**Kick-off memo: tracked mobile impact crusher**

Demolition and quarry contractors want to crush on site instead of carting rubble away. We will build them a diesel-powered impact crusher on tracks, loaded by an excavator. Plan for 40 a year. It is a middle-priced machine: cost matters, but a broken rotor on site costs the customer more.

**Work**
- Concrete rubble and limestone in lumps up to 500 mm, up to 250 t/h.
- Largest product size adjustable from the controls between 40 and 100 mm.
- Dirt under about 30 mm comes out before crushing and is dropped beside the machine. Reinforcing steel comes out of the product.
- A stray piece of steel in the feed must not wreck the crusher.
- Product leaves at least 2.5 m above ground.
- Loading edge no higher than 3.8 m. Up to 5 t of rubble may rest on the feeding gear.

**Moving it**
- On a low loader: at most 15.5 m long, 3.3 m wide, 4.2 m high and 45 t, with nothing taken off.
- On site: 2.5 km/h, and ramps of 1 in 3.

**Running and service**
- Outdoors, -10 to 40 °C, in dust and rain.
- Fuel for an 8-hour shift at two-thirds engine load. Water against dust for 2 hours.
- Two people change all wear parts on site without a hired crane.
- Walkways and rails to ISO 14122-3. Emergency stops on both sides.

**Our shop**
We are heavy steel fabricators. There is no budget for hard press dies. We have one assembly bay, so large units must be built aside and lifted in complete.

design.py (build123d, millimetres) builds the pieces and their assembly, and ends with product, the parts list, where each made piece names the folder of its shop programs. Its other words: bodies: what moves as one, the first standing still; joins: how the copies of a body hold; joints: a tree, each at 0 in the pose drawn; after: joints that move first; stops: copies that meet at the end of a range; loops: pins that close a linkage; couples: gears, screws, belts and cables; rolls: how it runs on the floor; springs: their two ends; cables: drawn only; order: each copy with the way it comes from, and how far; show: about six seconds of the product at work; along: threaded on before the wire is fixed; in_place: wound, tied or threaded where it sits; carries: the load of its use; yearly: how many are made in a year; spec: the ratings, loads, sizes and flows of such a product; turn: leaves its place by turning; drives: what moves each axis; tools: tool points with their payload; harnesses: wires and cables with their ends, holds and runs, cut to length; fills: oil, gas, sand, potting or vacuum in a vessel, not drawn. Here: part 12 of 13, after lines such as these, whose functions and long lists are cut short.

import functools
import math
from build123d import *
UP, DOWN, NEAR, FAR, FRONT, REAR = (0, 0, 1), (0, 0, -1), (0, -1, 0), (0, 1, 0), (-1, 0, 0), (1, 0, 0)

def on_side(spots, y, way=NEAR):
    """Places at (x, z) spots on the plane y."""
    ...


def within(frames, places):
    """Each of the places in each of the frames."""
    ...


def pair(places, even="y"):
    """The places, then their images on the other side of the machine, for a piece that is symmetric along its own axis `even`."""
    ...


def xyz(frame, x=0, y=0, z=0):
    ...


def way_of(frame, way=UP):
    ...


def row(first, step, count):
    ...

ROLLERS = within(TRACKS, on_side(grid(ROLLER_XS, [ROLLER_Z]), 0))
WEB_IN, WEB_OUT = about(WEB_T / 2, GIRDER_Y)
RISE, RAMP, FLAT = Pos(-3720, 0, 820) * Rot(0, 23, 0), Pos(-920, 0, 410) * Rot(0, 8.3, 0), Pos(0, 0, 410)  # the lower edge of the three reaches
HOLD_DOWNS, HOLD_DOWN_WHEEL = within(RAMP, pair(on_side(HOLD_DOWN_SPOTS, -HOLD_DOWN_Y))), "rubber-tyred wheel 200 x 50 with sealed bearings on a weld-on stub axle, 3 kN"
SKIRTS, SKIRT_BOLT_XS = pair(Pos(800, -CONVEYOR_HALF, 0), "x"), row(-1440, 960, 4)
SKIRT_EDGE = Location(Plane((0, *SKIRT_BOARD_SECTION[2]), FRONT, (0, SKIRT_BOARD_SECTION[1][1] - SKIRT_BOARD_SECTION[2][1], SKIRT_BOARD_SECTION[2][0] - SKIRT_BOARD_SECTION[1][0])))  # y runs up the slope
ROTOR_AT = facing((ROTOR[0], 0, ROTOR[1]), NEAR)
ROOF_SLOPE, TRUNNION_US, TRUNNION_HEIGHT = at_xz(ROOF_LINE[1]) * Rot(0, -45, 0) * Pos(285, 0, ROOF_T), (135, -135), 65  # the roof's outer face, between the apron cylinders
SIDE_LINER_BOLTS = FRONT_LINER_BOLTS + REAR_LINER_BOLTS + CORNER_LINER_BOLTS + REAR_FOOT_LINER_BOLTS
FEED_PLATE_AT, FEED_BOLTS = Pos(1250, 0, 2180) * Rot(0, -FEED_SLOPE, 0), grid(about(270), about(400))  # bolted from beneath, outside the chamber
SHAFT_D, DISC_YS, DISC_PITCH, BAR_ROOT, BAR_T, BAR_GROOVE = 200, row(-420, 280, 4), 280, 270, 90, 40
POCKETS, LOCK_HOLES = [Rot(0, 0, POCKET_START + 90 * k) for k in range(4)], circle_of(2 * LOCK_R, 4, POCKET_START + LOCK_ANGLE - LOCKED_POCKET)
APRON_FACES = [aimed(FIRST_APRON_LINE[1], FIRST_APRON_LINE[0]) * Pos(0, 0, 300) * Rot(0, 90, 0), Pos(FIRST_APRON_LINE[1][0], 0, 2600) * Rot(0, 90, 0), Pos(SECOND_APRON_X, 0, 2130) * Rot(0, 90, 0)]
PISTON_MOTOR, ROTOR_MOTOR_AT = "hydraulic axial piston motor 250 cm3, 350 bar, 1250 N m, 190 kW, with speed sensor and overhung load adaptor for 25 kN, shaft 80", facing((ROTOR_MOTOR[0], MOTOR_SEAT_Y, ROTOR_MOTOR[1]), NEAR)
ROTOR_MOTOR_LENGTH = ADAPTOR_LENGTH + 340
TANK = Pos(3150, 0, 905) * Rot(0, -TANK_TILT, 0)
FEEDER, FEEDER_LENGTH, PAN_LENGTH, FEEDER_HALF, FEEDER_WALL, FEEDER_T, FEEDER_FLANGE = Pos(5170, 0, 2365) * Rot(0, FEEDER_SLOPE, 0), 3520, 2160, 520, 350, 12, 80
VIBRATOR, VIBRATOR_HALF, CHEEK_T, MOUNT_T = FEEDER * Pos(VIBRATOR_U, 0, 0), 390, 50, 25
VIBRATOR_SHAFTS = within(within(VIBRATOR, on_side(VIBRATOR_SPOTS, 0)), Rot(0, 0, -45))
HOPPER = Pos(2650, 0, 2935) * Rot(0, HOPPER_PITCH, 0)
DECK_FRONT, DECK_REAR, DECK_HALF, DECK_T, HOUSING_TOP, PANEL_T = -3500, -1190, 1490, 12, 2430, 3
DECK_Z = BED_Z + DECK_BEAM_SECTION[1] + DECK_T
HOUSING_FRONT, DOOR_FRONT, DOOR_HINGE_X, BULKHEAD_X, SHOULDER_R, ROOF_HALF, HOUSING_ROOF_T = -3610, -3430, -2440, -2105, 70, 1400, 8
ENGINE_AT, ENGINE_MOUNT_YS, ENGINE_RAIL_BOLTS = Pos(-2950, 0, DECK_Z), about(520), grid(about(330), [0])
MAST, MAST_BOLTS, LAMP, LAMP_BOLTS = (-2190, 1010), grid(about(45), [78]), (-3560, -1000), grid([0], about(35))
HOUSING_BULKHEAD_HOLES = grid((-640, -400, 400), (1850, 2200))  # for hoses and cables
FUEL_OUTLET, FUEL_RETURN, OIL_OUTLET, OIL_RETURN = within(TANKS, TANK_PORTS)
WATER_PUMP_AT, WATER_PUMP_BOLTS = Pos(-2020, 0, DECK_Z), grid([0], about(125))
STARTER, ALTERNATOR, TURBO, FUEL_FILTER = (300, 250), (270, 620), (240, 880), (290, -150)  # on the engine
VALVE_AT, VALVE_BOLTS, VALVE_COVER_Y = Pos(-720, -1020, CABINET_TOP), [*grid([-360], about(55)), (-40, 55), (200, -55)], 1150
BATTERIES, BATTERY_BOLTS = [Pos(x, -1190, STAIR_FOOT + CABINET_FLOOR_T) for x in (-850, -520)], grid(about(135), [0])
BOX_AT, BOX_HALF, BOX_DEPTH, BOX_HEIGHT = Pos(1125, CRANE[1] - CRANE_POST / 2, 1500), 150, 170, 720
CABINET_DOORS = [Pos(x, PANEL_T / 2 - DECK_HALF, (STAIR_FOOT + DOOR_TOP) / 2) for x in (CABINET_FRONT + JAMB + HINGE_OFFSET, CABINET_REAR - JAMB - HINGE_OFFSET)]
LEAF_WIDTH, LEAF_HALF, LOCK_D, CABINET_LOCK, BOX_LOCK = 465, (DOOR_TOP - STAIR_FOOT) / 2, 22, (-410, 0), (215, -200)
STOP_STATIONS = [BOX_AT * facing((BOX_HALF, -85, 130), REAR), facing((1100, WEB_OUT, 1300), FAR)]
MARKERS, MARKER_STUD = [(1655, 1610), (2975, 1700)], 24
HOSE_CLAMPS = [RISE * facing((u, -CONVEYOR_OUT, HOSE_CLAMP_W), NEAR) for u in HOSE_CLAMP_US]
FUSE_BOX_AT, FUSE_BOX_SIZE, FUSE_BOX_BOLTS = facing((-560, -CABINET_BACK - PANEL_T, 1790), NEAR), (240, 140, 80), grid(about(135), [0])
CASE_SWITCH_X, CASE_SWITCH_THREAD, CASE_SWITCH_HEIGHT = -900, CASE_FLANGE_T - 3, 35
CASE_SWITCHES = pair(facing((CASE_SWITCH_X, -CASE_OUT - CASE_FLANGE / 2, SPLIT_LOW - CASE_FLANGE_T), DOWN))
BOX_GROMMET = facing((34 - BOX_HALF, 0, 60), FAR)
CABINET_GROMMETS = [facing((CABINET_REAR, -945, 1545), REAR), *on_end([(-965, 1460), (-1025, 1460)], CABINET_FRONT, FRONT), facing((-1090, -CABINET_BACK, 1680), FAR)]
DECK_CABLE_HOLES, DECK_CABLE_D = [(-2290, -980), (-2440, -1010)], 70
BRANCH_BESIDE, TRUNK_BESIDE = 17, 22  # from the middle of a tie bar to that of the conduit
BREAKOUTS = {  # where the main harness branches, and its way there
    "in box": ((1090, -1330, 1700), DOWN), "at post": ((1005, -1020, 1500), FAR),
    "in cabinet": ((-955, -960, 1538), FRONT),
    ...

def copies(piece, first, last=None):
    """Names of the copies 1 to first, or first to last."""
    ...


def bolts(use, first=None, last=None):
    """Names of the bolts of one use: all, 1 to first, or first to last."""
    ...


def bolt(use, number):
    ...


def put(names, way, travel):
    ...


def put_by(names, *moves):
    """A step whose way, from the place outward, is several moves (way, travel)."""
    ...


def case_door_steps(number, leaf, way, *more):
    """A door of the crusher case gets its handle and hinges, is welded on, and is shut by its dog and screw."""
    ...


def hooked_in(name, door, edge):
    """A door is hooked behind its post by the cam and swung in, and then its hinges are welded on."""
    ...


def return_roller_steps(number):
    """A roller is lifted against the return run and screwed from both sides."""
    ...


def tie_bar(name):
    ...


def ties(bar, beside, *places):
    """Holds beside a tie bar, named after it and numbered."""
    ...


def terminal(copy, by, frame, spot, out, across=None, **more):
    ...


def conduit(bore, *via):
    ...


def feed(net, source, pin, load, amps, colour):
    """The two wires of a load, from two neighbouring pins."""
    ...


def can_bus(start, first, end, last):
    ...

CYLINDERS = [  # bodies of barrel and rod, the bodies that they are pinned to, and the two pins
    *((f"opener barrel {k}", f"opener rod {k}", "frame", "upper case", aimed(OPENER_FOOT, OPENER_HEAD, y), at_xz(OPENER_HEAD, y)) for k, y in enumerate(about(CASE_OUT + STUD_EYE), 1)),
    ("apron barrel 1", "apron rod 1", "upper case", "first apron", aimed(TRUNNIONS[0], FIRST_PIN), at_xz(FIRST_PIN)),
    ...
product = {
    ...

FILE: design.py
    # Current: two batteries in series give 24 V through the isolator to the starter, where the engine's own loom feeds in 60 A from the alternator.
    # Behind fuses of 5 A: control board 0.2 A; by relays work lamp 2.9 A, beacon 1 A, horn 1.5 A, water pump 2.9 A and four marker lamps 0.8 A.
    # The two stop buttons lie in series with the coil of the stop relay, which feeds the valve bank (4 A) and lets the engine run.
    # The board reads its keys, both case switches, the rotor motor's speed sensor and the fuel sender, and commands valves, relays and engine over CAN.
    "harnesses": [
        {"name": "Battery link", "after": bolt("battery", 1),
         "ends": {"plus": terminal("Battery-1", "ring M10", BATTERIES[0], (70, -215, 235), REAR, UP), "minus": terminal("Battery-2", "ring M10", BATTERIES[1], (-70, -215, 235), FRONT, UP)},
         "runs": [["plus", 175, "minus"]],
         "wires": [["+12V", "plus.1", "minus.1", "50 mm2 black flex", 60]]},
        {"name": "Battery plus", "after": bolt("battery", 1),
         "ends": {"post": terminal("Battery-2", "ring M10", BATTERIES[1], (70, -215, 235), FAR, UP), "box": terminal("Fuse box-1", "screw", FUSE_BOX_AT, (80, -40, FUSE_BOX_SIZE[2]), UP)},
         "runs": [["post", 530, "box"]],
         "wires": [["BATTERY", "post.1", "box.1", "50 mm2 red flex", 60]]},
        {"name": "Battery minus", "after": bolt("battery", 1),
         "ends": {"post": terminal("Battery-1", "ring M10", BATTERIES[0], (-70, -215, 235), FAR, UP), "box": terminal("Fuse box-1", "screw", FUSE_BOX_AT, (-80, -40, FUSE_BOX_SIZE[2]), UP)},
         "runs": [["post", 620, "box"]],
         "wires": [["GND", "post.1", "box.1", "50 mm2 black flex", 60]]},
        {"name": "Starter", "after": "Marker lamp-4",
         "ends": {"box": terminal("Fuse box-1", "screw", FUSE_BOX_AT, (-FUSE_BOX_SIZE[0] / 2, 0, 60), FRONT, FAR, pitch=24),
                  "starter": terminal("Diesel engine-1", "screw", ENGINE_AT, (STARTER[0] + 60, -330, STARTER[1]), REAR, FAR, pitch=24)},
         "holds": {**ties("under deck", TRUNK_BESIDE, 300, -300), **ties("deck", -TRUNK_BESIDE, -300)},
         "runs": [{"via": ["box", 805, xyz(CABINET_GROMMETS[2], z=-60), "under deck 1", 620, "under deck 2", 915, (*DECK_CABLE_HOLES[1], DECK_Z), "deck 1", 635, "starter"], "cover": "sleeve"}],
         "wires": [["+24V", "box.1", "starter.1", "50 mm2 red flex", 60], ["GND", "box.2", "starter.2", "50 mm2 black flex", 60]]},
        {"name": "Main", "after": "Marker lamp-4",
         "ends": {
             "board": {"board": "Control board-1", "ref": "J1"},
             "control": terminal("Fuse box-1", "Deutsch 8", FUSE_BOX_AT, (70, -FUSE_BOX_SIZE[1] / 2, 45), NEAR, REAR),
             "loads": terminal("Fuse box-1", "Deutsch 12", FUSE_BOX_AT, (-70, -FUSE_BOX_SIZE[1] / 2, 45), NEAR, REAR),
             "valves": terminal("Valve bank-1", "Deutsch 4", VALVE_AT, (-165, 80, 30), FAR, REAR),
             "engine": terminal("Diesel engine-1", "Deutsch 3", ENGINE_AT, (305, 165, 440), REAR, FAR),
             "near stop": terminal("Emergency stop-1", "screw", STOP_STATIONS[0], (0, 0, 0), DOWN, REAR, pitch=5),
             "far stop": terminal("Emergency stop-2", "Deutsch 2", STOP_STATIONS[1], (34, 0, 30), REAR, FAR),
             **{f"switch {k}": terminal(f"Case switch-{k}", "M12 4", place, (0, 0, CASE_SWITCH_HEIGHT), UP, after="@lower case") for k, place in enumerate(CASE_SWITCHES, 1)},
             "speed": terminal("Rotor motor-1", "Deutsch 3", ROTOR_MOTOR_AT, (0, 70, ROTOR_MOTOR_LENGTH), UP, REAR),
             "fuel": terminal("Fuel sender-1", "Deutsch 2", FUEL_RETURN, (18, 0, 45), UP, FAR),
             "pump": terminal("Water pump-1", "Superseal 2", WATER_PUMP_AT, (0, 30, 87), UP, FAR),
             "lamp": terminal("Work lamp-1", "Superseal 2", Pos(*LAMP, HOUSING_TOP), (0, 0, 0), DOWN, REAR),
             "beacon": terminal("Beacon mast-1", "Superseal 3", Pos(*MAST, HOUSING_TOP), (0, 0, 0), DOWN, REAR),
             **{f"marker {k}": terminal(f"Marker lamp-{k}", "Superseal 2", place, (0, 0, -MARKER_STUD), DOWN, REAR) for k, place in enumerate(pair(on_side(MARKERS, -WEB_OUT)), 1)},
         },
         "holds": {
             **ties("girder", -TRUNK_BESIDE, 300), **ties("platform", -TRUNK_BESIDE, -200), **ties("cabinet", -TRUNK_BESIDE, 320, 80, -200),
             **ties("under deck", -TRUNK_BESIDE, 300, -300), **ties("near bulkhead", -TRUNK_BESIDE, 300, -300),
             **ties("far bulkhead", -BRANCH_BESIDE, 300, -120), **ties("roof", -BRANCH_BESIDE, 325, -325),
             **ties("case", -BRANCH_BESIDE, 300, -300), **ties("cross member", -BRANCH_BESIDE, 300, -300),
             **ties("near tail", -BRANCH_BESIDE, 300, -300), **ties("far tail", -BRANCH_BESIDE, -300, 300),
             **{name: {"at": at, "along": along} for name, (at, along) in BREAKOUTS.items()},
         },
         "runs": [
             ["board", 195, "in box"],
             ["in box", 210, "near stop"],
             conduit(17, "in box", 450, xyz(BOX_AT * BOX_GROMMET), "at post", 260, "girder 1", 980, (450, -850, 1430), "platform 1", 330, "cabinet 1", 250, "cabinet 2", 290, "cabinet 3", 120, "in cabinet"),
             {"via": ["cabinet 1", 265, "control"], "cover": "tape"},
             {"via": ["cabinet 3", 305, "loads"], "cover": "tape"},
             conduit(17, "in cabinet", 430, xyz(CABINET_GROMMETS[1]), "under deck 1", 620, "under deck 2", 950, (*DECK_CABLE_HOLES[0], DECK_Z), "at roof", 295, "near bulkhead 1", 235, "at tanks", 395, "near bulkhead 2"),
             conduit(10, "at roof", 495, "roof 1", 675, "roof 2", 360, "lamp"),
             conduit(10, "at tanks", 390, (BULKHEAD_X, *HOUSING_BULKHEAD_HOLES[3]), "between tanks", 555, "fuel"),
             conduit(10, "between tanks", 645, "pump"),
             conduit(10, "near bulkhead 2", 715, "engine"),
             conduit(10, "near bulkhead 2", 375, "far bulkhead 1", 435, "far bulkhead 2", 465, "beacon"),
             conduit(17, "in cabinet", 460, xyz(CABINET_GROMMETS[3]), "at valves", 355, "valves"),
             conduit(10, "at valves", 450, "near case", 195, "case 1", 620, "case 2", 110, "far case", 520, "switch 2"),
             conduit(10, "near case", 455, "switch 1"),
             conduit(10, "far case", 365, "speed"),
             conduit(10, "at post", 640, (1200, -910, 1530), (1260, -720, 1530), "near side", 270, "cross member 1", 620, "cross member 2", 190, "far side", 750, (1260, 720, 1530), (1220, 900, 1520), "far stop"),
             conduit(10, "near side", 320, "near markers", 565, "near tail 1", 620, "near tail 2", 455, "marker 2"),
             conduit(10, "far side", 355, "far markers", 565, "far tail 1", 620, "far tail 2", 455, "marker 4"),
             conduit(10, "near markers", 175, "marker 1"),
             conduit(10, "far markers", 175, "marker 3"),
         ],
         "wires": [
             *feed("+24V", "control", 1, "board", 0.5, "red"),
             *feed("VALVES", "control", 6, "valves", 4, "orange"),
             *feed("LAMP", "loads", 1, "lamp", 2.9, "white"),
             *feed("BEACON", "loads", 3, "beacon", 2.5, "orange"),
             *feed("PUMP", "loads", 6, "pump", 2.9, "blue"),
             *(wire for link in (("loads", 8, "marker 1"), ("loads", 10, "marker 3"), ("marker 1", 1, "marker 2"), ("marker 3", 1, "marker 4")) for wire in feed("MARKERS", *link, 0.4, "grey")),
             ["HORN", "loads.5", "beacon.3", "0.75 mm2 violet", 1.5],
             ["RUN", "control.8", "engine.3", "0.75 mm2 red", 0.5],
             *([net, start, end, "0.75 mm2 yellow", 0.2] for net, start,
                 end in (("FUSED", "board.6", "near stop.1"), ("STOP", "near stop.2", "board.7"), ("STOP", "board.8", "far stop.1"), ("ENABLE", "far stop.2", "board.9"), ("ENABLE", "board.5", "control.5"))),
             ["FUEL", "board.10", "fuel.1", "0.75 mm2 green", 0.02],
             ["GND", "board.11", "fuel.2", "0.75 mm2 black", 0.02],
             *([net, start, end, f"0.34 mm2 {colour}", 0.05] for net, colour, pins in (
                 ("FUSED", "brown", ("board.12", "switch 1.1", "switch 2.1", "speed.1")), ("GND", "blue", ("board.13", "switch 1.3", "switch 2.3", "speed.2")),
                 ("CASE1", "black", ("board.14", "switch 1.4")), ("CASE2", "white", ("board.15", "switch 2.4")), ("SPEED", "grey", ("board.16", "speed.3"))) for start, end in zip(pins, pins[1:])),
         ],
         "cables": [can_bus("board", 3, "control", 3), can_bus("control", 3, "valves", 3), can_bus("valves", 3, "engine", 1)]},
    ],
    "carries": [{"on": ["Pan liner-1"], "newtons": 60000}, {"on": ["Hook block-1"], "newtons": 3000}, {"on": ["Walkway-1"], "newtons": 1500}, {"on": ["Platform-1"], "newtons": 1500}],
    "fills": [{"in": "Tank shell-1", "of": "diesel", "litres": 400}, {"in": "Tank shell-2", "of": "mineral oil", "litres": 370}, {"in": "Water tank-1", "of": "water", "litres": 900}],
    "rolls": {"along": FRONT, "wheels": [["sprocket 1", "Sprocket-1"], ["sprocket 2", "Sprocket-2"]]},  # it runs on the chains, which the sprockets pull
    "drives": [
        *({"joint": f"sprocket {k}", "by": [f"Travel motor-{k}", f"Travel hub-{k}"], "rated": 30000, "peak": 36000, "speed": 150, "brake": True} for k in (1, 2)),
        {"joint": "head drum", "by": ["Conveyor motor-1", "Conveyor motor shaft-1"], "rated": 1600, "peak": 1900, "speed": 640},
        {"joint": "rotor", "by": ["Rotor motor-1", "Rotor motor shaft-1"], "rated": 2800, "peak": 3050, "speed": 3720},  # 1150 and 1250 N m at the motor, through belts 335:850 that lose 4%
        {"joint": "vibrator 1", "by": ["Feeder motor-1", "Feeder motor shaft-1"], "rated": 200, "peak": 250, "speed": 6000},
        {"joint": "cross drum", "by": ["Belt motor-1", "Belt motor shaft-1"], "rated": 300, "peak": 380, "speed": 690},
        {"joint": "side drum", "by": ["Belt motor-2", "Belt motor shaft-2"], "rated": 300, "peak": 380, "speed": 690},
        {"joint": "magnet drum", "by": ["Belt motor-3", "Belt motor shaft-3"], "rated": 300, "peak": 380, "speed": 780},
        # Cylinders: force at 200 bar on the shortest lever arm of the range; holding valves act as brakes.
        {"joint": "upper case", "by": ["Opening cylinder barrel-1", "Opening cylinder rod-1"], "rated": 47000, "peak": 56000, "speed": 3, "brake": True},  # both opening cylinders together
        {"joint": "first apron", "by": ["Apron cylinder barrel-1", "Apron cylinder rod-1"], "rated": 50000, "peak": 60000, "speed": 2, "brake": True},
        {"joint": "second apron", "by": ["Apron cylinder barrel-2", "Apron cylinder rod-2"], "rated": 45000, "peak": 54000, "speed": 2, "brake": True},
        {"joint": "side boom", "by": ["Fold cylinder barrel-1", "Fold cylinder rod-1"], "rated": 9000, "peak": 11000, "speed": 8, "brake": True},
        {"joint": "crane slew", "by": ["Slew drive-1", "Slew ring-1"], "rated": 1500, "peak": 1800, "speed": 12, "brake": True},
        {"joint": "crane luff", "by": ["Luff cylinder barrel-1", "Luff cylinder rod-1"], "rated": 8500, "peak": 10000, "speed": 6, "brake": True},
        {"joint": "crane reach", "by": ["Reach cylinder barrel-1", "Reach cylinder rod-1"], "rated": 25000, "peak": 30000, "speed": 100, "brake": True},
        {"joint": "winch", "by": ["Winch-1", "Winch drum-1"], "rated": 285, "peak": 350, "speed": 200, "brake": True},
    ],
    "order": [
        {"group": "frame", "steps": [
            {"put": ["Track beam-1"]},
            put(["Axle beam-1"], UP, 450),
            put(["Track beam-2"], UP, 200),
            put(["Roller bar-1"], NEAR, 150),
            put(["Roller bar-2"], FRONT, 2950),
            put(["Roller bar-3", "Roller bar-4"], FAR, 450),
            put(["Beam end-1", "Beam end-2"], UP, 450),
            put(["Beam bulkhead-3", "Beam bulkhead-4"], REAR, 2300),
            put(["Beam bulkhead-1", "Beam bulkhead-2"], REAR, 1550),
            put(["Beam diaphragm-1", "Beam diaphragm-2"], REAR, 750),
            put(["Drive plate-1", "Drive plate-2"], FRONT, 550),
            put(copies("Idler cheek", 4), UP, 550),
            put(copies("Idler guide", 8), REAR, 1000),
            put(copies("Carrier post", 4), UP, 150),
            put(["Chain guard-1", "Chain guard-2"], UP, 250),
            put(["Chain guard-3"], FRONT, 1050),
            put(["Chain guard-4"], UP, 250),
            put(["Chain guard-5"], FRONT, 1050),
            put(copies("Chain guard", 6, 8), UP, 250),
            put(["Track step-1", "Track step-2"], UP, 250),
            put(["Girder web-1", "Girder web-2"], UP, 100),
            put(["Axle beam-2"], REAR, 4450),
            put(copies("Cross member", 5), UP, 900),
            put(["Boom top flange-1", "Boom top flange-2"], UP, 900),
            put(["Top flange-1", "Top flange-2"], UP, 650),
            put(["Bottom flange-1"], NEAR, 250),
            put(["Bottom flange-2"], FAR, 250),
            put(["Boom bottom flange-1"], NEAR, 250),
            put(["Boom bottom flange-2"], FAR, 250),
            put(["Belt window rim-1"], NEAR, 150),
            put(["Belt window rim-2"], FAR, 150),
            put(["Tank window rim-1"], NEAR, 150),
            put(["Tank window rim-2"], FAR, 150),
            put(["Hose window rim-1"], NEAR, 100),
            put(["Hose window rim-2"], FAR, 100),
            put(["Waist flange-1"], NEAR, 150),
            put(["Waist flange-2"], FAR, 150),
            put(copies("Girder rib", 3), NEAR, 150),
            put(copies("Girder rib", 4, 6), FAR, 150),
            put(copies("Boom knee rib", 2), NEAR, 150),
            put(copies("Boom knee rib", 3, 4), FAR, 150),
            put(["Frame step-1"], NEAR, 150),
            put(["Axle gusset-1"], FRONT, 4650),
            put_by(["Axle gusset-2"], (UP, 350), (NEAR, 100)),
            put(["Axle gusset-3"], FRONT, 4650),
            put_by(["Axle gusset-4"], (UP, 350), (FAR, 100)),
            put(["Drive shroud-1", "Drive shroud-2"], FRONT, 900),
            put(["Tension lug-1"], UP, 650),
            put(["Tow pad-1", "Long girder cheek-1", "Short girder cheek-1", "Lashing eye-1"], NEAR, 150),
            put(["Tow pad-2", "Short girder cheek-3", "Short girder cheek-2", "Lashing eye-2"], FAR, 150),
            put(["Tail plate-1"], UP, 350),
            put(copies("Roller bracket", 2), REAR, 200),
            put(["Side conveyor plate-1", "Side conveyor plate-2"], FAR, 1950),
            put(copies("Fold cheek", 2), FAR, 300),
            put(["Fold lug-1"], FAR, 150),
            put(["Cylinder stud-5"], FAR, 200),
            put(["Cross slider bed-1"], FAR, 1950),
            put_by(["Chute stay-2"], (NEAR, 100), (UP, 200)),
            {"group": "chute", "steps": [
                {"put": ["Chute side-1"]},
                put(["Chute front-1", "Chute back-1"], FAR, 100),
                put(["Chute side-2"], FAR, 100),
                put(["Chute apron-1"], NEAR, 100),
            ]},
            put_by(["@chute"], (NEAR, 110), (UP, 750)),
            put_by(["Chute stay-1"], (DOWN, 350), (NEAR, 400)),
            put_by([tie_bar("near tail")], (FAR, 120), (FRONT, 800), (UP, 800)),
            put_by([tie_bar("far tail")], (NEAR, 120), (FRONT, 800), (UP, 800)),
            put(["Tank cradle-1", "Tank cradle-2"], DOWN, 700),
            put(["Front spring seat-1", "Front spring seat-3", "Rear spring seat-1"], UP, 100),
            put(copies("Deck beam", 4), UP, 650),
            put(["Deck edge-1", "Deck edge-2"], UP, 300),
            put(["Deck skirt-1"], NEAR, 250),
            put(["Deck skirt-2"], FAR, 250),
            put(["Deck plate-1"], UP, 450),
            put(copies("Engine rail", 2), UP, 450),
            put([tie_bar("girder")], NEAR, 200),
            put_by([tie_bar("under deck")], (DOWN, 330), (NEAR, 600)),
            put([tie_bar("deck"), tie_bar("cross member")], UP, 800),
            put(copies("Outrigger", 3), NEAR, 100),
            put(["Crane bracket-1"], NEAR, 150),
            put(["Crane bracket lid-1"], NEAR, 200),
            put(["Crane arm-1"], NEAR, 200),
            put(["Crane arm cap-1"], UP, 300),
            put(["Crane step-1"], UP, 150),
            put(["Crane post-1"], UP, 100),
            put(["Crane seat-1"], UP, 100),
        ]},
        {"put": ["@frame"]},
        *(put([f"Track roller shaft-{k}", f"Track roller-{k}"], DOWN, 150) for k in row(1, 1, len(ROLLERS))),
        put(bolts("roller"), DOWN, 150),
        *(put([f"Carrier shaft-{k}", f"Carrier roller-{k}"], way, 150) for k, way in enumerate((NEAR, NEAR, FAR, FAR), 1)),
        put(["Travel motor-1", "Travel hub-1"], NEAR, 300),
        put(["Travel motor-2", "Travel hub-2"], FAR, 300),
        put_by([*bolts("travel motor", 4), *bolts("travel motor", 8, 10)], (FAR, 200), (DOWN, 350)),
        put_by([bolt("travel motor", 5)], (FAR, 1040), (UP, 1250)),
        put_by(bolts("travel motor", 6, 7), (FAR, 200), (FRONT, 300)),
        put_by([*bolts("travel motor", 11, 14), *bolts("travel motor", 18, 20)], (NEAR, 200), (DOWN, 350)),
        put_by(bolts("travel motor", 15, 16), (NEAR, 200), (FRONT, 300)),
        put_by([bolt("travel motor", 17)], (NEAR, 1040), (UP, 1250)),
        put(["Sprocket-1"], NEAR, 350),
        put(["Sprocket-2"], FAR, 350),
        put(bolts("sprocket", 20), NEAR, 350),
        put(bolts("sprocket", 21, 40), FAR, 350),
        {"group": "adjuster 1", "steps": [
            {"put": ["Adjuster cylinder-1"]},
            put(["Recoil rod-1"], FRONT, 100),
            put(["Recoil nut-3"], FRONT, 260),
            put(["Recoil spring-1"], FRONT, 950),
            put(["Recoil seat-1"], FRONT, 200),
            put(["Recoil nut-1"], FRONT, 100),
        ]},
        put(["@adjuster 1"], REAR, 5100),
        {"group": "adjuster 2", "steps": [
            {"put": ["Adjuster cylinder-2"]},
            put(["Recoil rod-2"], FRONT, 100),
            put(["Recoil nut-4"], FRONT, 260),
            put(["Recoil spring-2"], FRONT, 950),
            put(["Recoil seat-2"], FRONT, 200),
            put(["Recoil nut-2"], FRONT, 100),
        ]},
        put(["@adjuster 2"], REAR, 5100),
        {"group": "idler 1", "steps": [
            {"put": ["Idler yoke-1"]},
            put(["Adjuster piston-1"], FRONT, 80),
            put(["Piston seal-1"], FRONT, 50),
            {"group": "idler wheel 1", "steps": [
                {"put": ["Idler-1"]},
                put(["Idler bush-1", "Idler seal-1"], NEAR, 120),
                put(["Idler bush-2", "Idler seal-2"], FAR, 120),
            ]},
            put(["@idler wheel 1"], UP, 400),
            put(["Idler shaft-1"], NEAR, 450),
            put(["Oil plug-5"], NEAR, 40),
        ]},
        put(["@idler 1"], REAR, 1400),
        {"group": "idler 2", "steps": [
            {"put": ["Idler yoke-2"]},
            put(["Adjuster piston-2"], FRONT, 80),
            put(["Piston seal-2"], FRONT, 50),
            {"group": "idler wheel 2", "steps": [
                {"put": ["Idler-2"]},
                put(["Idler bush-3", "Idler seal-3"], NEAR, 120),
                put(["Idler bush-4", "Idler seal-4"], FAR, 120),
            ]},
            put(["@idler wheel 2"], UP, 400),
            put(["Idler shaft-2"], FAR, 450),
            put(["Oil plug-6"], FAR, 40),
        ]},
        put(["@idler 2"], REAR, 1400),
        put(["Grease valve-1"], NEAR, 400),
        put(["Grease valve-2"], FAR, 400),
        {"put": ["Track chain-1"], "in_place": "wound"},
        {"put": ["Track chain-2"], "in_place": "wound"},
        put_by(["Conveyor hanger-1"], (FAR, 115), (UP, 50)),
        put_by(["Conveyor hanger-4"], (NEAR, 115), (UP, 50)),
        {"group": "conveyor", "steps": [
            {"put": ["Conveyor side-1"]},
            put(["Conveyor tie-3"], UP, 750),
            put(["Conveyor side-2"], UP, 1150),
            put(["Head side-1"], NEAR, 100),
            put_by(["Cover bow-1"], (NEAR, 10), (way_of(RISE, UP), 900)),
            put_by(["Head side-2"], (NEAR, 10), (way_of(RISE, DOWN), 1200)),
            put([*copies("Conveyor tie", 2), *copies("Conveyor tie", 4, 5)], UP, 1600),
            put(["Splice plate-1", "Splice plate-2"], UP, 1700),
            put(["Splice post-1", "Splice post-2"], UP, 550),
            put(["Conveyor tie-6"], DOWN, 1200),
            put(copies("Conveyor stringer", 2), UP, 1750),
            put_by(copies("Conveyor stringer", 3, 4), (way_of(RISE, REAR), 200), (way_of(RISE, UP), 900)),
            put(copies("Hanger pad", 6), UP, 1600),
            put(copies("Drum pad", 4), UP, 1650),
            put(["Head hood-1"], UP, 250),
            put(["Return guard-1"], NEAR, 100),
            put(["Return guard-2"], FAR, 100),
            put(["Tail guard-1"], DOWN, 600),
            put(["Conveyor edge bar-1"], NEAR, 150),
            put(["Conveyor edge bar-2"], FAR, 150),
            put(["Impact bed-1"], UP, 1300),
            put(bolts("impact bed", 2), NEAR, 150),
            put(bolts("impact bed", 3, 4), FAR, 150),
            put(["Skirt board-1", "Skirt board-2"], UP, 1300),
            put(["Skirt end-1"], UP, 400),
            put(["Take-up lug-1"], NEAR, 150),
            put(["Take-up lug-2"], FAR, 150),
            *(put([f"Hold-down axle-{k}", f"Hold-down wheel-{k}"], UP, 700) for k in range(1, len(HOLD_DOWNS) + 1)),
            {"group": "drum 1", "steps": [
                {"put": ["Drum shell-1"]},
                put(["Drum stub-1"], FAR, 100),
                put(["Drum hub-1"], NEAR, 100),
                put(["Drum lagging-1"], FAR, 1400),
            ]},
            put(["@drum 1"], way_of(RISE, FRONT), 450),
            {"group": "drum 2", "steps": [
                {"put": ["Drum shell-2"]},
                put(["Drum stub-2"], NEAR, 100),
                put(["Drum stub-3"], FAR, 100),
                put(["Drum lagging-2"], FAR, 1400),
            ]},
            put(["@drum 2"], UP, 1700),
            put(["Drum bearing housing-1", "Drum bearing insert-1"], FAR, 150),
            put(["Drum bearing housing-2", "Drum bearing insert-2"], NEAR, 150),
            put(["Drum bearing housing-3", "Drum bearing insert-3"], FAR, 150),
            put(["Conveyor motor-1", "Conveyor motor shaft-1"], NEAR, 200),
            put([*bolts("drum bearing", 4), *bolts("drum bearing", 9, 12)], FAR, 200),
            put([*bolts("drum bearing", 5, 8), *bolts("drum bearing", 13, 16)], NEAR, 250),
            put_by(copies("Troughing set", 4), (way_of(RISE, FRONT), 130), (way_of(RISE, DOWN), 800)),
            put(copies("Troughing set", 6, 7), UP, 1550),
            put(["Troughing set-5"], DOWN, 800),
            put_by(["Troughing set-8"], (FRONT, 170), (DOWN, 800)),
            *(put(bolts("trough")[k::4], way, 150) for k, way in enumerate((NEAR, NEAR, FAR, FAR))),
            put(["Bend roller shaft-1", "Bend roller-1"], UP, 1200),
            put(["Bend roller shaft-2", "Bend roller-2"], FRONT, 4750),
            put(bolts("bend roller", 2), NEAR, 150),
            put(bolts("bend roller", 5, 6), FAR, 150),
            {"put": ["Main belt-1"], "in_place": "wound"},
            *return_roller_steps(3),
            put_by([bolt("take-up", 1)], (FRONT, 100), (NEAR, 250)),
            put_by([bolt("take-up", 2)], (FRONT, 100), (FAR, 250)),
            *(put_by(names, (way_of(skirt * SKIRT_EDGE), 60), (UP, 2600)) for k, skirt in enumerate(SKIRTS, 1) for names in ([f"Skirt rubber-{k}"], [f"Skirt bar-{k}"], bolts("skirt", 4 * k - 3, 4 * k))),
            put_by(["Short belt cover-1"], (way_of(RISE, FRONT), 50), (way_of(RISE, UP), 600)),

            put_by(["Long belt cover-1"], (way_of(RISE, REAR), 50), (way_of(RISE, UP), 1200)),
            put(bolts("belt cover", 7), NEAR, 100),
            put(bolts("belt cover", 8, 14), FAR, 100),
            put(["Belt scraper-1"], FRONT, 350),
            put(["Tail cover-1"], REAR, 750),
            put(bolts("scraper", 2) + bolts("tail cover", 2), NEAR, 300),
            put(bolts("scraper", 3, 4) + bolts("tail cover", 3, 4), FAR, 300),
            put(copies("Hose clamp", len(HOSE_CLAMPS)), NEAR, 100),
        ]},
        put(["@conveyor"], FRONT, 8400),
        *return_roller_steps(4),
        put_by(["Conveyor hanger-2"], (UP, 85), (NEAR, 200)),
        put(["Conveyor hanger-3"], DOWN, 300),
        put_by(["Conveyor hanger-5"], (UP, 85), (FAR, 200)),
        put(["Conveyor hanger-6"], DOWN, 300),
        put(bolts("hanger", 2), NEAR, 300),
        put_by([bolt("hanger", 3)], (NEAR, 175), (UP, 80), (NEAR, 650)),
        put(bolts("hanger", 4, 5), FAR, 300),
        put_by([bolt("hanger", 6)], (FAR, 175), (UP, 80), (FAR, 650)),
        {"group": "lower case", "steps": [
            {"put": ["Lower case side-1"]},
            put(["Case front wall-1"], UP, 1950),
            put([tie_bar("case")], FRONT, 450),
            put(["Lower case side-2"], UP, 1400),
            put(["Case rear wall-1"], UP, 1950),
            put(["Feed plate-1"], UP, 1200),
            put(["Base flange-1", "Base flange-2"], UP, 1650),
            put(copies("Base gusset", 8), UP, 1600),
            put(["Lower front flange-1", "Lower front flange-2"], UP, 650),
            put_by(["Case switch-1"], (DOWN, 40), (NEAR, 300)),
            put_by(["Case switch-2"], (DOWN, 40), (FAR, 300)),
            put(["Lower rear flange-1", "Lower rear flange-2"], UP, 100),
            put(["Swing lug-1", "Swing lug-2"], NEAR, 350),
            put(["Swing lug-3", "Swing lug-4"], FAR, 350),
            put(["Case waist rib-1"], NEAR, 300),
            put(["Case waist rib-2"], FAR, 300),
            put(["Long case rib-1", "Long case rib-2"], NEAR, 150),
            put(["Long case rib-3", "Long case rib-4"], FAR, 150),
            put(["Cylinder stud-1"], NEAR, 100),
            put(["Cylinder stud-2"], FAR, 100),
            put(copies("Guard post", 3), FAR, 100),
            put(["Feed liner-1"], UP, 450),
            put_by(bolts("feed liner", 2), (way_of(FEED_PLATE_AT, DOWN), 75), (REAR, 650)),
            put_by(bolts("feed liner", 3, 4), (way_of(FEED_PLATE_AT, DOWN), 75), (REAR, 300)),
            put(["Bearing block-1"], NEAR, 250),
            put(["Bearing block-2"], FAR, 250),
            put([bolt("block", 1), bolt("block", 3), bolt("block", 4), *bolts("block", 6, 8)], UP, 350),
            put_by([bolt("block", 2)], (UP, 115), (NEAR, 200)),
            put_by([bolt("block", 5)], (UP, 115), (FAR, 200)),
            {"group": "rotor", "steps": [
                {"put": ["Rotor shaft-1"]},
                put(["Rotor key-1"], REAR, 100),
                {"group": "rotor body", "steps": [
                    {"put": ["Rotor disc-1"]},
                    put(["Rotor disc-2"], UP, 950),
                    put(["Rotor disc-3"], UP, 950),
                    put(["Rotor disc-4"], UP, 950),
                ]},
                put(["@rotor body"], NEAR, 1500),
                *(put_by([f"Blow bar-{k}"], (way_of(pocket, FAR), BAR_GROOVE / 2 + 5), (way_of(pocket, REAR), 650)) for k, pocket in enumerate(within(ROTOR_AT, POCKETS), 1)),
                put(copies("Bar wedge", 4), NEAR, 1150),
                *(put(bolts("wedge", 2 * k - 1, 2 * k), way_of(pocket, REAR), 450) for k, pocket in enumerate(within(ROTOR_AT, POCKETS), 1)),
                put(["Inner labyrinth-1"], NEAR, 250),
                put(["Inner labyrinth-2", "Locating ring-1"], FAR, 500),
                put(["Rotor bearing inner ring-1", "Rotor bearing outer ring-1"], NEAR, 200),
                put(["Rotor bearing inner ring-2", "Rotor bearing outer ring-2"], FAR, 500),
                put(["Outer labyrinth-1"], NEAR, 120),
                put(["Outer labyrinth-2", "Locating ring-2"], FAR, 400),
            ]},
            put(["@rotor"], UP, 1850),
            {**put(copies("Rear foot liner", 2), UP, 1400), "turn": {"at": xyz(ROTOR_AT), "axis": NEAR, "angle": 140}},
            put(copies("Corner liner", 2), UP, 2000),
            put(copies("Front liner", 2) + copies("Rear liner", 2), UP, 1400),
            put(bolts("liner", len(SIDE_LINER_BOLTS)), NEAR, 400),
            put(bolts("liner")[len(SIDE_LINER_BOLTS):], FAR, 650),
            put(["Rotor lock plug-1"], NEAR, 350),
            put(["Rotor lock plug-2"], FAR, 650),
            put_by([bolt("rotor lock", 1)], (UP, 210), (NEAR, 350)),
            put(["Bearing cap-1", "Bearing cap-2"], UP, 200),
            put(["Grease nipple-1", "Grease nipple-2"], UP, 1200),
            put(bolts("cap"), UP, 350),
            put(["Barring wheel-1"], NEAR, 150),
            put(bolts("wheel"), NEAR, 150),
            {"group": "rotor panel 1", "steps": [
                {"put": ["Rotor panel-1"]},
                put(["Panel flange-1"], UP, 100),
                put(["Panel lifting rib-1"], NEAR, 100),
                put(["Panel liner-1"], UP, 700),
                put(bolts("panel liner", 4), NEAR, 150),
            ]},
            put(["@rotor panel 1"], UP, 1300),
            {"group": "rotor panel 2", "steps": [
                {"put": ["Far rotor panel-1"]},
                put(["Panel flange-2"], UP, 100),
                put(["Panel lifting rib-2"], FAR, 100),
                put(["Door liner-2"], FAR, 200),
                put(["Panel liner-2"], UP, 700),
                put(bolts("panel liner", 5, 8), FAR, 150),
            ]},
            put(["@rotor panel 2"], UP, 1300),
            put(bolts("panel", 8), NEAR, 300),
            put(bolts("panel", 9, 16), FAR, 300),
            put(["Case prop-1"], REAR, 650),
            put(bolts("prop"), REAR, 650),
            *case_door_steps(1, "Rotor door-1", NEAR, put(["Door liner-1"], FAR, 100)),
            *case_door_steps(2, "Gap door-1", NEAR),
            *case_door_steps(3, "Gap door-2", FAR),
            {"group": "upper case", "steps": [
                {"put": ["Upper case side-1"]},
                put(["Case roof-1"], UP, 1300),
                put(["Upper case side-2"], FAR, 200),
                put(["Near upper flange-1"], NEAR, 150),
                put(["Far upper flange-1"], FAR, 150),
                put(["Hinge cheek-1"], NEAR, 150),
                put(["Hinge cheek-2"], FAR, 150),
                put(["Middle case rib-1"], NEAR, 150),
                put(["Middle case rib-2"], FAR, 150),
                put(["Short case rib-5", *copies("Short case rib", 2)], NEAR, 150),
                put(["Short case rib-6", *copies("Short case rib", 3, 4)], FAR, 150),
                put(["Spray bar-1"], REAR, 250),
                put(copies("Roof beam", 2), way_of(ROOF_SLOPE, DOWN), 1100),
                put(copies("Trunnion lug", 2), UP, 1050),
                put(["Cylinder stud-3"], NEAR, 150),
                put(["Cylinder stud-4"], FAR, 150),
                put(["Inlet curtain-1"], DOWN, 1200),
                put(["Chain curtain-1"], DOWN, 1200),
                put(bolts("curtain"), REAR, 150),
                put(["Upper liner-1", "Upper liner-2"], DOWN, 1400),
                put(bolts("upper liner", 4), NEAR, 300),
                put(bolts("upper liner", 5, 8), FAR, 300),
                put(copies("Spray nozzle", 3), REAR, 200),
                {"group": "first apron", "steps": [
                    {"put": ["First apron plate-1"]},
                    put(copies("First apron arm", 4), UP, 950),
                    put(["Apron liner-1"], NEAR, 650),
                    put(["Apron liner-2"], FAR, 650),
                    put(["Apron liner-3"], NEAR, 650),
                    put(["Apron liner-4"], FAR, 650),
                    put(bolts("apron", 8), way_of(APRON_FACES[0], DOWN), 400),
                    put(bolts("apron", 9, 16), FRONT, 150),
                    put(["First pivot shaft-1"], NEAR, 1250),
                    put(["Pivot block-1"], NEAR, 100),
                    put(["Pivot block-2"], FAR, 100),
                ]},
                put(["@first apron"], DOWN, 1200),
                put(bolts("pivot block", 2), NEAR, 250),
                put(bolts("pivot block", 3, 4), FAR, 250),
                {"group": "second apron", "steps": [
                    {"put": ["Second apron plate-1"]},
                    put(["Second apron beam-1"], FRONT, 150),
                    put(["Second apron arm-1", "Second apron arm-2"], FRONT, 350),
                    put(["Second apron lug-1", "Second apron lug-2"], FRONT, 350),
                    put(["Long pivot boss-1", "Long pivot boss-2"], UP, 200),
                    put(["Apron liner-5"], NEAR, 650),
                    put(["Apron liner-6"], FAR, 650),
                    put(bolts("apron", 17, 24), FRONT, 150),
                ]},
                put(["@second apron"], DOWN, 700),
                put_by(["Apron cylinder barrel-1", "Apron cylinder rod-1"], (way_of(ROOF_SLOPE), 30), (way_of(CYLINDERS[2][4], DOWN), 1350)),
                put(["Apron cylinder barrel-2", "Apron cylinder rod-2"], way_of(CYLINDERS[3][4], DOWN), 1250),
                put(copies("Trunnion cap", 2), way_of(ROOF_SLOPE), 400),
                put(bolts("trunnion"), way_of(ROOF_SLOPE), 400),
                put(["Apron pivot shaft-1"], NEAR, 1450),
                put(["Jib pin-4", "Jib pin-5"], NEAR, 850),
                put(["Pivot cover-1"], NEAR, 150),
                put(["Pivot cover-2"], FAR, 150),
                put(bolts("pivot cover", 2), NEAR, 200),
                put(bolts("pivot cover", 3, 4), FAR, 200),
                put(["Apron relief valve-1"], NEAR, 150),
                put(bolts("relief valve"), NEAR, 200),
            ]},
            put(["@upper case"], UP, 1250),
            put(["Swing bolt-1"], NEAR, 350),
            put(["Swing bolt-2"], FAR, 600),
            put(["Swing pin-1", "Swing pin-2"], REAR, 450),
            put_by(["Swing nut-1"], (UP, 60), (NEAR, 350)),
            put_by(["Swing nut-2"], (UP, 60), (FAR, 600)),
            put(["Case pin-1"], NEAR, 150),
            put(["Case pin-2"], FAR, 150),
            put(["Opening cylinder barrel-1", "Opening cylinder rod-1"], NEAR, 150),
            put(["Opening cylinder barrel-2", "Opening cylinder rod-2"], FAR, 150),
        ]},
        put(["@lower case"], UP, 1950),
        put([bolt("crusher", 1), *bolts("crusher", 3, 6), *bolts("crusher", 8, 12)], UP, 650),
        put_by([bolt("crusher", 2)], (UP, 95), (NEAR, 200)),
        put_by([bolt("crusher", 7)], (UP, 95), (FAR, 200)),
        {"group": "motor stand", "steps": [
            {"put": ["Motor foot-1"]},
            put(["Motor plate-1"], UP, 100),
        ]},
        put_by(["@motor stand"], (FRONT, 15), (UP, 2400)),
        put(bolts("stand"), UP, 650),
        put_by([bolt("belt tension", 1)], (REAR, 78), (FAR, 700)),
        put(["Rotor motor-1", "Rotor motor shaft-1"], NEAR, 2150),
        put(bolts("rotor motor"), NEAR, 1850),
        put(["Belt guard back-1"], FAR, 350),
        put(["Motor pulley-1"], FAR, 250),
        put_by(["Pulley key-1"], (REAR, 40), (FAR, 300)),
        put(["Rotor pulley-1"], FAR, 450),
        put(["Barring wheel-2"], FAR, 100),
        put(bolts("pulley"), FAR, 150),
        {"put": ["Rotor belt-1"], "in_place": "wound"},
        {"group": "belt guard", "steps": [
            {"put": ["Belt guard face-1"]},
            put(["Belt guard rim-1"], UP, 950),
        ]},
        put(["@belt guard"], FAR, 350),
        put(bolts("belt guard"), FAR, 100),
        {"group": "cross drum 2", "steps": [
            {"put": ["Side drum shell-2"]},
            put(["Small drum stub-3"], FRONT, 100),
            put(["Small drum hub-1"], REAR, 100),
        ]},
        put(["@cross drum 2"], FAR, 400),
        {"group": "side boom", "steps": [
            {"put": ["Side boom plate-1"]},
            put(["Side boom tie-1"], UP, 1600),
            put(["Side boom plate-2"], UP, 600),
            put(["Side boom tie-2"], UP, 1050),
            put(["Cross slider bed-2"], NEAR, 200),
            put(copies("Boom skirt", 2), NEAR, 150),
            put(["Cylinder stud-6"], UP, 1800),
            {"group": "side drum 1", "steps": [
                {"put": ["Side drum shell-3"]},
                put(["Small drum stub-4"], FRONT, 100),
                put(["Small drum stub-5"], REAR, 100),
            ]},
            put(["@side drum 1"], FAR, 350),
            {"group": "side drum 2", "steps": [
                {"put": ["Side drum shell-4"]},
                put(["Small drum stub-6"], FRONT, 100),
                put(["Small drum hub-2"], REAR, 100),
            ]},
            put(["@side drum 2"], FAR, 350),
            put(["Take-up housing-3", "Take-up insert-3"], FRONT, 150),
            put(["Take-up housing-4", "Take-up insert-4"], REAR, 150),
            put(["Take-up housing-8", "Take-up insert-8"], FRONT, 150),
            put(["Belt motor-2", "Belt motor shaft-2"], REAR, 150),
            put([*bolts("small flange", 7, 8), *bolts("small flange", 11, 12)], FRONT, 150),
            put([*bolts("small flange", 9, 10), *bolts("belt motor", 3, 4)], REAR, 250),
            {"put": ["Side belt-1"], "in_place": "wound"},
            put(["Boom boot-1"], DOWN, 700),
            put(bolts("boot"), FAR, 100),
        ]},
        put(["@side boom"], FAR, 400),
        {"group": "cross drum 1", "steps": [
            {"put": ["Side drum shell-1"]},
            put(["Small drum stub-1"], FRONT, 100),
            put(["Small drum stub-2"], REAR, 100),
        ]},
        put_by(["@cross drum 1"], (UP, 235), (NEAR, 350)),
        put_by(["Take-up housing-1", "Take-up insert-1"], (FRONT, 70), (NEAR, 200)),
        put_by(["Take-up housing-2", "Take-up insert-2"], (REAR, 70), (NEAR, 200)),
        put_by(["Take-up housing-7", "Take-up insert-7"], (FRONT, 70), (FAR, 200)),
        put_by(["Belt motor-1", "Belt motor shaft-1"], (REAR, 75), (UP, 80), (FAR, 200)),
        put_by(bolts("small flange", 2), (FRONT, 70), (NEAR, 250)),
        put_by(bolts("small flange", 3, 4), (REAR, 110), (NEAR, 1000)),
        put_by(bolts("small flange", 5, 6), (FRONT, 70), (UP, 60), (FAR, 250)),
        put_by(bolts("belt motor", 2), (REAR, 175), (NEAR, 2600)),
        put(["Cylinder pin-3"], FRONT, 150),
        put(["Cylinder pin-4"], REAR, 150),
        {"put": ["Side belt-2"], "in_place": "wound"},
        put(["Mesh guard-1"], NEAR, 300),
        put(bolts("mesh guard"), UP, 100),
        put_by(["Fold cylinder barrel-1", "Fold cylinder rod-1"], (REAR, 90), (FAR, 100)),
        put(["Stud circlip-1", "Stud circlip-3"], NEAR, 100),
        put(["Stud circlip-2", "Stud circlip-4"], FAR, 100),
        put(["Stud circlip-5", "Stud circlip-6"], REAR, 100),
        put(["Water tank-1"], UP, 950),
        put(bolts("water tank"), way_of(TANK, DOWN), 150),
        put(["Tank strap-1"], UP, 300),
        *(put_by([bolt("tank strap", k)], (way, 60), (UP, 300)) for k, way in enumerate((REAR, FRONT), 1)),
        put(copies("Feeder spring", 10), UP, 100),
        {"group": "feeder", "steps": [
            {"put": ["Feeder side-1"]},
            put(["Feeder floor-1"], UP, 650),
            put(["Feeder side-2"], UP, 250),
            put(["Feeder back-1"], NEAR, 1200),
            put(copies("Feeder flange", 2), UP, 300),
            put(["Feeder flange-3"], NEAR, 150),
            put(["Feeder flange-4"], FAR, 150),
            put(copies("Feeder rib", 5), NEAR, 150),
            put(copies("Feeder rib", 6, 10), FAR, 150),
            put(["Feeder rib-11"], NEAR, 250),
            put(copies("Feeder rib", 12, 14), FAR, 850),
            put(copies("Grizzly bearer", 5), UP, 600),
            put(["Spring bracket-1", "Short spring bracket-1", *copies("Feeder rib", 15, 16)], NEAR, 150),
            put(["Spring bracket-2", "Short spring bracket-2", *copies("Feeder rib", 17, 18)], FAR, 150),
            put(["Front spring seat-2"], NEAR, 250),
            put(["Front spring seat-4"], FAR, 250),
            put(["Spring bracket web-1", "Spring bracket web-2"], UP, 600),
            put(["Rear spring cheek-1"], NEAR, 200),
            put(["Rear spring cheek-2"], FAR, 200),
            put(["Rear spring web-1"], DOWN, 250),
            put(["Rear spring seat-2"], NEAR, 1100),
            put(["Pan liner-1"], UP, 200),
            put(["Grizzly-2"], UP, 100),
            put(bolts("grizzly", 5, 8), way_of(FEEDER, UP), 200),
            put(["Grizzly-1"], UP, 150),
            put(bolts("grizzly", 4), way_of(FEEDER, UP), 200),
            {"group": "vibrator", "steps": [
                {"put": ["Vibrator mount-1"]},
                put(["Motor side cheek-1"], NEAR, 300),
                put(["Gear side cheek-1"], FAR, 300),
                put(["Vibrator sump-1"], FRONT, 750),
                put(copies("Vibrator gusset", 6), NEAR, 250),
                put(["Eccentric weight-1"], UP, 500),
                put(["Vibrator shaft-1"], FAR, 950),
                put(["Eccentric weight-2"], UP, 500),
                put(["Vibrator shaft-2"], FAR, 950),
                put(["Vibrator bearing inner ring-1", "Vibrator bearing outer ring-1"], FAR, 200),
                put(["Vibrator bearing inner ring-2", "Vibrator bearing outer ring-2"], NEAR, 100),
                put(["Vibrator bearing inner ring-3", "Vibrator bearing outer ring-3"], FAR, 200),
                put(["Vibrator bearing inner ring-4", "Vibrator bearing outer ring-4"], NEAR, 100),
                put(bolts("weight", 2), way_of(VIBRATOR_SHAFTS[0], FRONT), 550),
                {"put": [bolt("weight", 3)], "path": [way_of(VIBRATOR_SHAFTS[1], (-145, 0, 0)), (60, 0, 100), (0, 0, 400)]},
                {"put": [bolt("weight", 4)], "path": [way_of(VIBRATOR_SHAFTS[1], (-145, 0, 0)), (60, 0, 100), (0, 0, 400)]},
                put(["Gear key-1", "Gear key-2"], way_of(VIBRATOR_SHAFTS[0], REAR), 100),
                put(["Timing gear-1"], FAR, 150),
                put(["Timing gear-2"], FAR, 150),
                put(["Gear cover-1"], FAR, 250),
                put(bolts("gear cover"), FAR, 150),
                put(["Vibrator cap-1"], NEAR, 250),
                put(["Oil plug-1", "Oil plug-2", "Breather-1"], NEAR, 350),
                put(["Vibrator gasket-1"], way_of(VIBRATOR), 60),
                put(["Feeder motor-1", "Feeder motor shaft-1"], NEAR, 150),
                put(bolts("feeder motor"), NEAR, 350),
            ]},
            put(["@vibrator"], FAR, 1400),
            put_by(bolts("vibrator")[::2], (way_of(FEEDER, UP), 70), (NEAR, 150)),
            put_by(bolts("vibrator")[1::2], (way_of(FEEDER, UP), 70), (FAR, 150)),
        ]},
        put(["@feeder"], UP, 1100),
        {"group": "hopper", "steps": [
            {"put": ["Hopper wing-1"]},
            put(["Hopper back-1"], UP, 700),
            put(["Hopper wing-2"], UP, 400),
            put(["Rear post fore side-1"], NEAR, 700),
            put(["Rear post aft side-1"], NEAR, 700),
            put(["Upper wing rib-1"], way_of(HOPPER, REAR), 2750),
            put(["Rear post fore side-2"], FAR, 700),
            put(["Rear post aft side-2"], FAR, 700),
            put(["Upper wing rib-2"], way_of(HOPPER, REAR), 2750),
            put(["Near lower wing rib-1"], way_of(HOPPER, REAR), 2950),
            put(["Far lower wing rib-1"], way_of(HOPPER, REAR), 2950),
            put(["Side lip-1", "Side lip-2"], UP, 900),
            put(["Back lip-1"], UP, 550),
            put(["Corner rim-1"], NEAR, 500),
            put(["Corner rim-2"], FAR, 500),
            put(["Top rim-1"], NEAR, 350),
            put(["Top rim-2"], FAR, 350),
            put(["Front rim-1", "Front rim-2"], FRONT, 1050),
            put(["Back rim-1"], REAR, 150),
            put(["Back rib-1"], REAR, 450),
            put(["Rib cap-1", "Rib cap-2"], DOWN, 400),
            put(["Front post fore side-1", "Front post fore side-2"], DOWN, 600),
            put_by(["Front post aft side-1"], (NEAR, 65), (DOWN, 50), (NEAR, 650)),
            put_by(["Front post aft side-2"], (FAR, 65), (DOWN, 50), (FAR, 650)),
            put(["Front post face-1", "Front post face-2"], DOWN, 1300),
            put(["Rear post face-1", "Rear post face-2"], DOWN, 1350),
            put(["Post doubler-1", "Post doubler-2"], NEAR, 350),
            put(["Post doubler-3", "Post doubler-4"], FAR, 350),
            put(["Post foot-1", "Post foot-2"], NEAR, 600),
            put(["Post foot-3", "Post foot-4"], FAR, 600),
        ]},
        put(["@hopper"], UP, 1050),
        put_by(bolts("post", 8), (UP, 80), (NEAR, 50)),
        put_by([*bolts("post", 9, 10), *bolts("post", 13, 16)], (UP, 80), (FAR, 50)),
        put_by([bolt("post", 11)], (UP, 1070), (FAR, 550)),
        put_by([bolt("post", 12)], (UP, 990), (FAR, 650)),
        put(["Diesel engine-1"], UP, 1450),
        put_by([bolt("engine", 1)], (UP, 80), (NEAR, 450)),
        put_by([bolt("engine", 3)], (UP, 80), (FAR, 450)),
        put_by(bolts("engine")[1::2], (UP, 80), (REAR, 150), (UP, 1400)),
        put(["Main pump-1"], UP, 1200),
        put(bolts("pump"), NEAR, 750),
        put(["Radiator-1"], FAR, 700),
        put([bolt("radiator", k) for k in (1, 2, 4)], UP, 800),
        put_by([bolt("radiator", 3)], (UP, 40), (FRONT, 200)),
        {"group": "housing", "steps": [
            {"put": ["Housing front-1"]},
            put(["Housing roof-1"], UP, 100),
            put(["Grille panel-1"], UP, 800),
            put(["Grille panel-2"], UP, 800),
            put(["Housing bulkhead-1"], REAR, 100),
            put(["Front sill-1"], DOWN, 250),
            put_by([tie_bar("near bulkhead"), tie_bar("far bulkhead")], (FRONT, 120), (DOWN, 750)),
            put(["Front sill-2"], DOWN, 250),
            put([tie_bar("roof")], DOWN, 800),
            put(["Door stop-1", "Door stop-2"], DOWN, 900),
        ]},
        put(["@housing"], UP, 1650),
        put_by([bolt("sill", 1)], (UP, 40), (NEAR, 50)),
        put([bolt("sill", 2)], UP, 1450),
        put_by([bolt("sill", 3)], (UP, 40), (FRONT, 400), (NEAR, 250)),
        put_by([bolt("sill", 4)], (UP, 100), (FRONT, 230), (UP, 1300)),
        {"group": "door 1", "steps": [
            {"put": ["Near engine door-1"]},
            put(["Paddle latch-1", "Latch bolt-1"], FAR, 150),
            put(["Door hinge pin-1", "Door hinge socket-1"], UP, 750),
            put(["Door hinge pin-2", "Door hinge socket-2"], UP, 350),
        ]},
        put(["@door 1"], UP, 800),
        {"group": "door 2", "steps": [
            {"put": ["Far engine door-1"]},
            put(["Paddle latch-2", "Latch bolt-2"], NEAR, 150),
            put(["Door hinge pin-3", "Door hinge socket-3"], UP, 750),
            put(["Door hinge pin-4", "Door hinge socket-4"], UP, 350),
        ]},
        put(["@door 2"], UP, 800),
        put(["Air cleaner-1"], UP, 700),
        put(bolts("air cleaner"), UP, 700),
        put(["Engine hood-1"], UP, 700),
        put(bolts("hood"), UP, 500),
        put(["Pre-cleaner-1"], UP, 300),
        put_by(bolts("pre-cleaner"), (NEAR, 160), (UP, 300)),
        {"group": "tank 1", "steps": [
            {"put": ["Tank shell-1"]},
            put(["Tank baffle-1"], DOWN, 550),
            put(["Tank end-1", "Tank end-2"], UP, 800),
            put(["Tank bottom-1"], NEAR, 800),
            put(["Walkway boss-1", "Walkway boss-3"], UP, 100),
            put(["Filler cap-1"], UP, 100),
            put(["Sight glass-1"], FAR, 100),
            put(["Fuel cock-1", "Fuel sender-1"], FAR, 600),
            put(["Oil plug-3"], DOWN, 40),
        ]},
        put(["@tank 1"], UP, 450),
        {"group": "tank 2", "steps": [
            {"put": ["Tank shell-2"]},
            put(["Tank baffle-2"], DOWN, 550),
            put(["Tank end-3", "Tank end-4"], UP, 800),
            put(["Tank bottom-2"], FAR, 800),
            put(["Walkway boss-2", "Walkway boss-4"], UP, 100),
            put(["Filler cap-2"], UP, 100),
            put(["Sight glass-2"], NEAR, 100),
            put(["Suction strainer-1", "Return filter-1"], NEAR, 600),
            put(["Oil plug-4"], DOWN, 40),
        ]},
        put(["@tank 2"], UP, 450),
        put(["Water pump-1"], UP, 1400),
        put(bolts("water pump"), UP, 1400),
        put(bolts("tank"), UP, 450),
        put(["Work lamp-1"], UP, 100),
        put_by([bolt("lamp", 1)], (UP, 40), (NEAR, 100)),
        put_by([bolt("lamp", 2)], (UP, 40), (FRONT, 200)),
        put(["Beacon mast-1"], UP, 100),
        put(bolts("mast"), UP, 1200),
        {"group": "walkway", "steps": [
            {"put": ["Walkway-1"]},
            put(["Far knee rail-1"], UP, 50),
            put(["Far walkway rail-1"], UP, 350),
            put(["Rail post-1"], UP, 100),
            put(["Near knee rail-1"], UP, 500),
            put(["Near walkway rail-1"], UP, 900),
        ]},
        put(["@walkway"], UP, 1150),
        put(bolts("walkway"), UP, 100),
        {"group": "stairs", "steps": [
            {"put": ["Cabinet body-1"]},
            put(["Cabinet floor-1"], UP, 750),
            put(copies("Weld bush", 7, 8), FAR, 50),
            put([tie_bar("cabinet"), "Fuse box-1"], NEAR, 650),
            put(bolts("fuse box"), NEAR, 650),
            put(["Grommet-2"], REAR, 30),
            put(["Grommet-3", "Grommet-4"], FRONT, 30),
            put(["Grommet-5"], FAR, 30),
            put(copies("Cabinet jamb", 3), UP, 750),
            put(["Cabinet top-1"], UP, 150),
            put(["Platform-1"], UP, 750),
            put_by([tie_bar("platform")], (DOWN, 100), (FAR, 150)),
            put(["Toe step-1"], UP, 400),
            put(["Valve cover-1"], UP, 100),
            put(["Valve cover face-1"], UP, 500),
            put(["Top step-1"], UP, 150),
            put(["Stair rail-1"], UP, 850),
            put_by(["Stair rail foot-1"], (FAR, 60), (UP, 1700)),
            put_by(["Stair knee rail-1"], (DOWN, 370), (REAR, 40), (NEAR, 100)),
            put(["Platform rail-1"], UP, 100),
            put(["Valve bank-1"], FAR, 300),
            put_by(bolts("valve"), (DOWN, 200), (NEAR, 600)),
        ]},
        put(["@stairs"], NEAR, 600),
        put_by(bolts("stair", 4), (UP, 45), (NEAR, 350)),
        {"put": [bolt("stair", 5)], "path": [(0, 0, 60), (-150, 220, 0), (0, 0, -200), (0, -700, 0)]},
        {"put": [bolt("stair", 6)], "path": [(0, 0, 60), (-150, 220, 0), (0, 0, -200), (0, -700, 0)]},
        put_by(["Crane valve-1"], (FAR, 20), (FRONT, 300), (NEAR, 500)),
        put_by(bolts("crane valve"), (FAR, 80), (FRONT, 300), (NEAR, 600)),
        {"group": "control box", "steps": [
            {"put": ["Control box-1"]},
            put(["Control box end-1"], UP, 800),
            put(copies("Weld bush", 4), NEAR, 200),
            put_by(copies("Weld bush", 5, 6), (FRONT, 40), (NEAR, 200)),
            put(["Cabinet jamb-4"], UP, 750),
            put(["Control box end-2"], UP, 100),
            put(["Grommet-1"], FAR, 30),
            put(["Control board-1"], NEAR, 200),
            put(bolts("board"), NEAR, 200),
        ]},
        put(["@control box"], NEAR, 100),
        put(bolts("control box"), NEAR, 250),
        put(["Emergency stop-1"], NEAR, 200),
        put(["Emergency stop-2"], FAR, 100),
        put(bolts("stop button", 2), REAR, 150),
        put(bolts("stop button", 3, 4), FAR, 150),
        put(["Fire extinguisher-1"], REAR, 100),
        put(bolts("extinguisher"), REAR, 200),
        put(["Marker lamp-1", "Marker lamp-2"], NEAR, 150),
        put(["Marker lamp-3", "Marker lamp-4"], FAR, 150),
        put(["Battery-1", "Battery-2"], NEAR, 650),
        put_by(bolts("battery"), (UP, 40), (NEAR, 400)),
        {"group": "door 3", "steps": [
            {"put": ["Left cabinet door-1"]},
            put(["Door stop-3"], FAR, 100),
            put(["Door hinge pin-5", "Door hinge socket-5"], NEAR, 100),
            put(["Door hinge pin-6", "Door hinge socket-6"], NEAR, 100),
        ]},
        put(["@door 3"], NEAR, 100),
        {"group": "door 4", "steps": [
            {"put": ["Right cabinet door-1"]},
            put(["Door hinge pin-7", "Door hinge socket-7"], NEAR, 100),
            put(["Door hinge pin-8", "Door hinge socket-8"], NEAR, 100),
            put(["Door lock-1"], NEAR, 100),
            put(["Door lock cam-1"], FAR, 100),
        ]},
        hooked_in("@door 4", CABINET_DOORS[1], -LEAF_WIDTH),
        put(["Control box gasket-1"], NEAR, 50),
        {"group": "door 5", "steps": [
            {"put": ["Control box door-1"]},
            put(["Door hinge pin-9", "Door hinge socket-9"], NEAR, 100),
            put(["Door hinge pin-10", "Door hinge socket-10"], NEAR, 100),
            put(["Door lock-2"], NEAR, 100),
            put(["Door lock cam-2"], FAR, 100),
        ]},
        put_by(["@door 5"], (FRONT, 30), (NEAR, 100)),
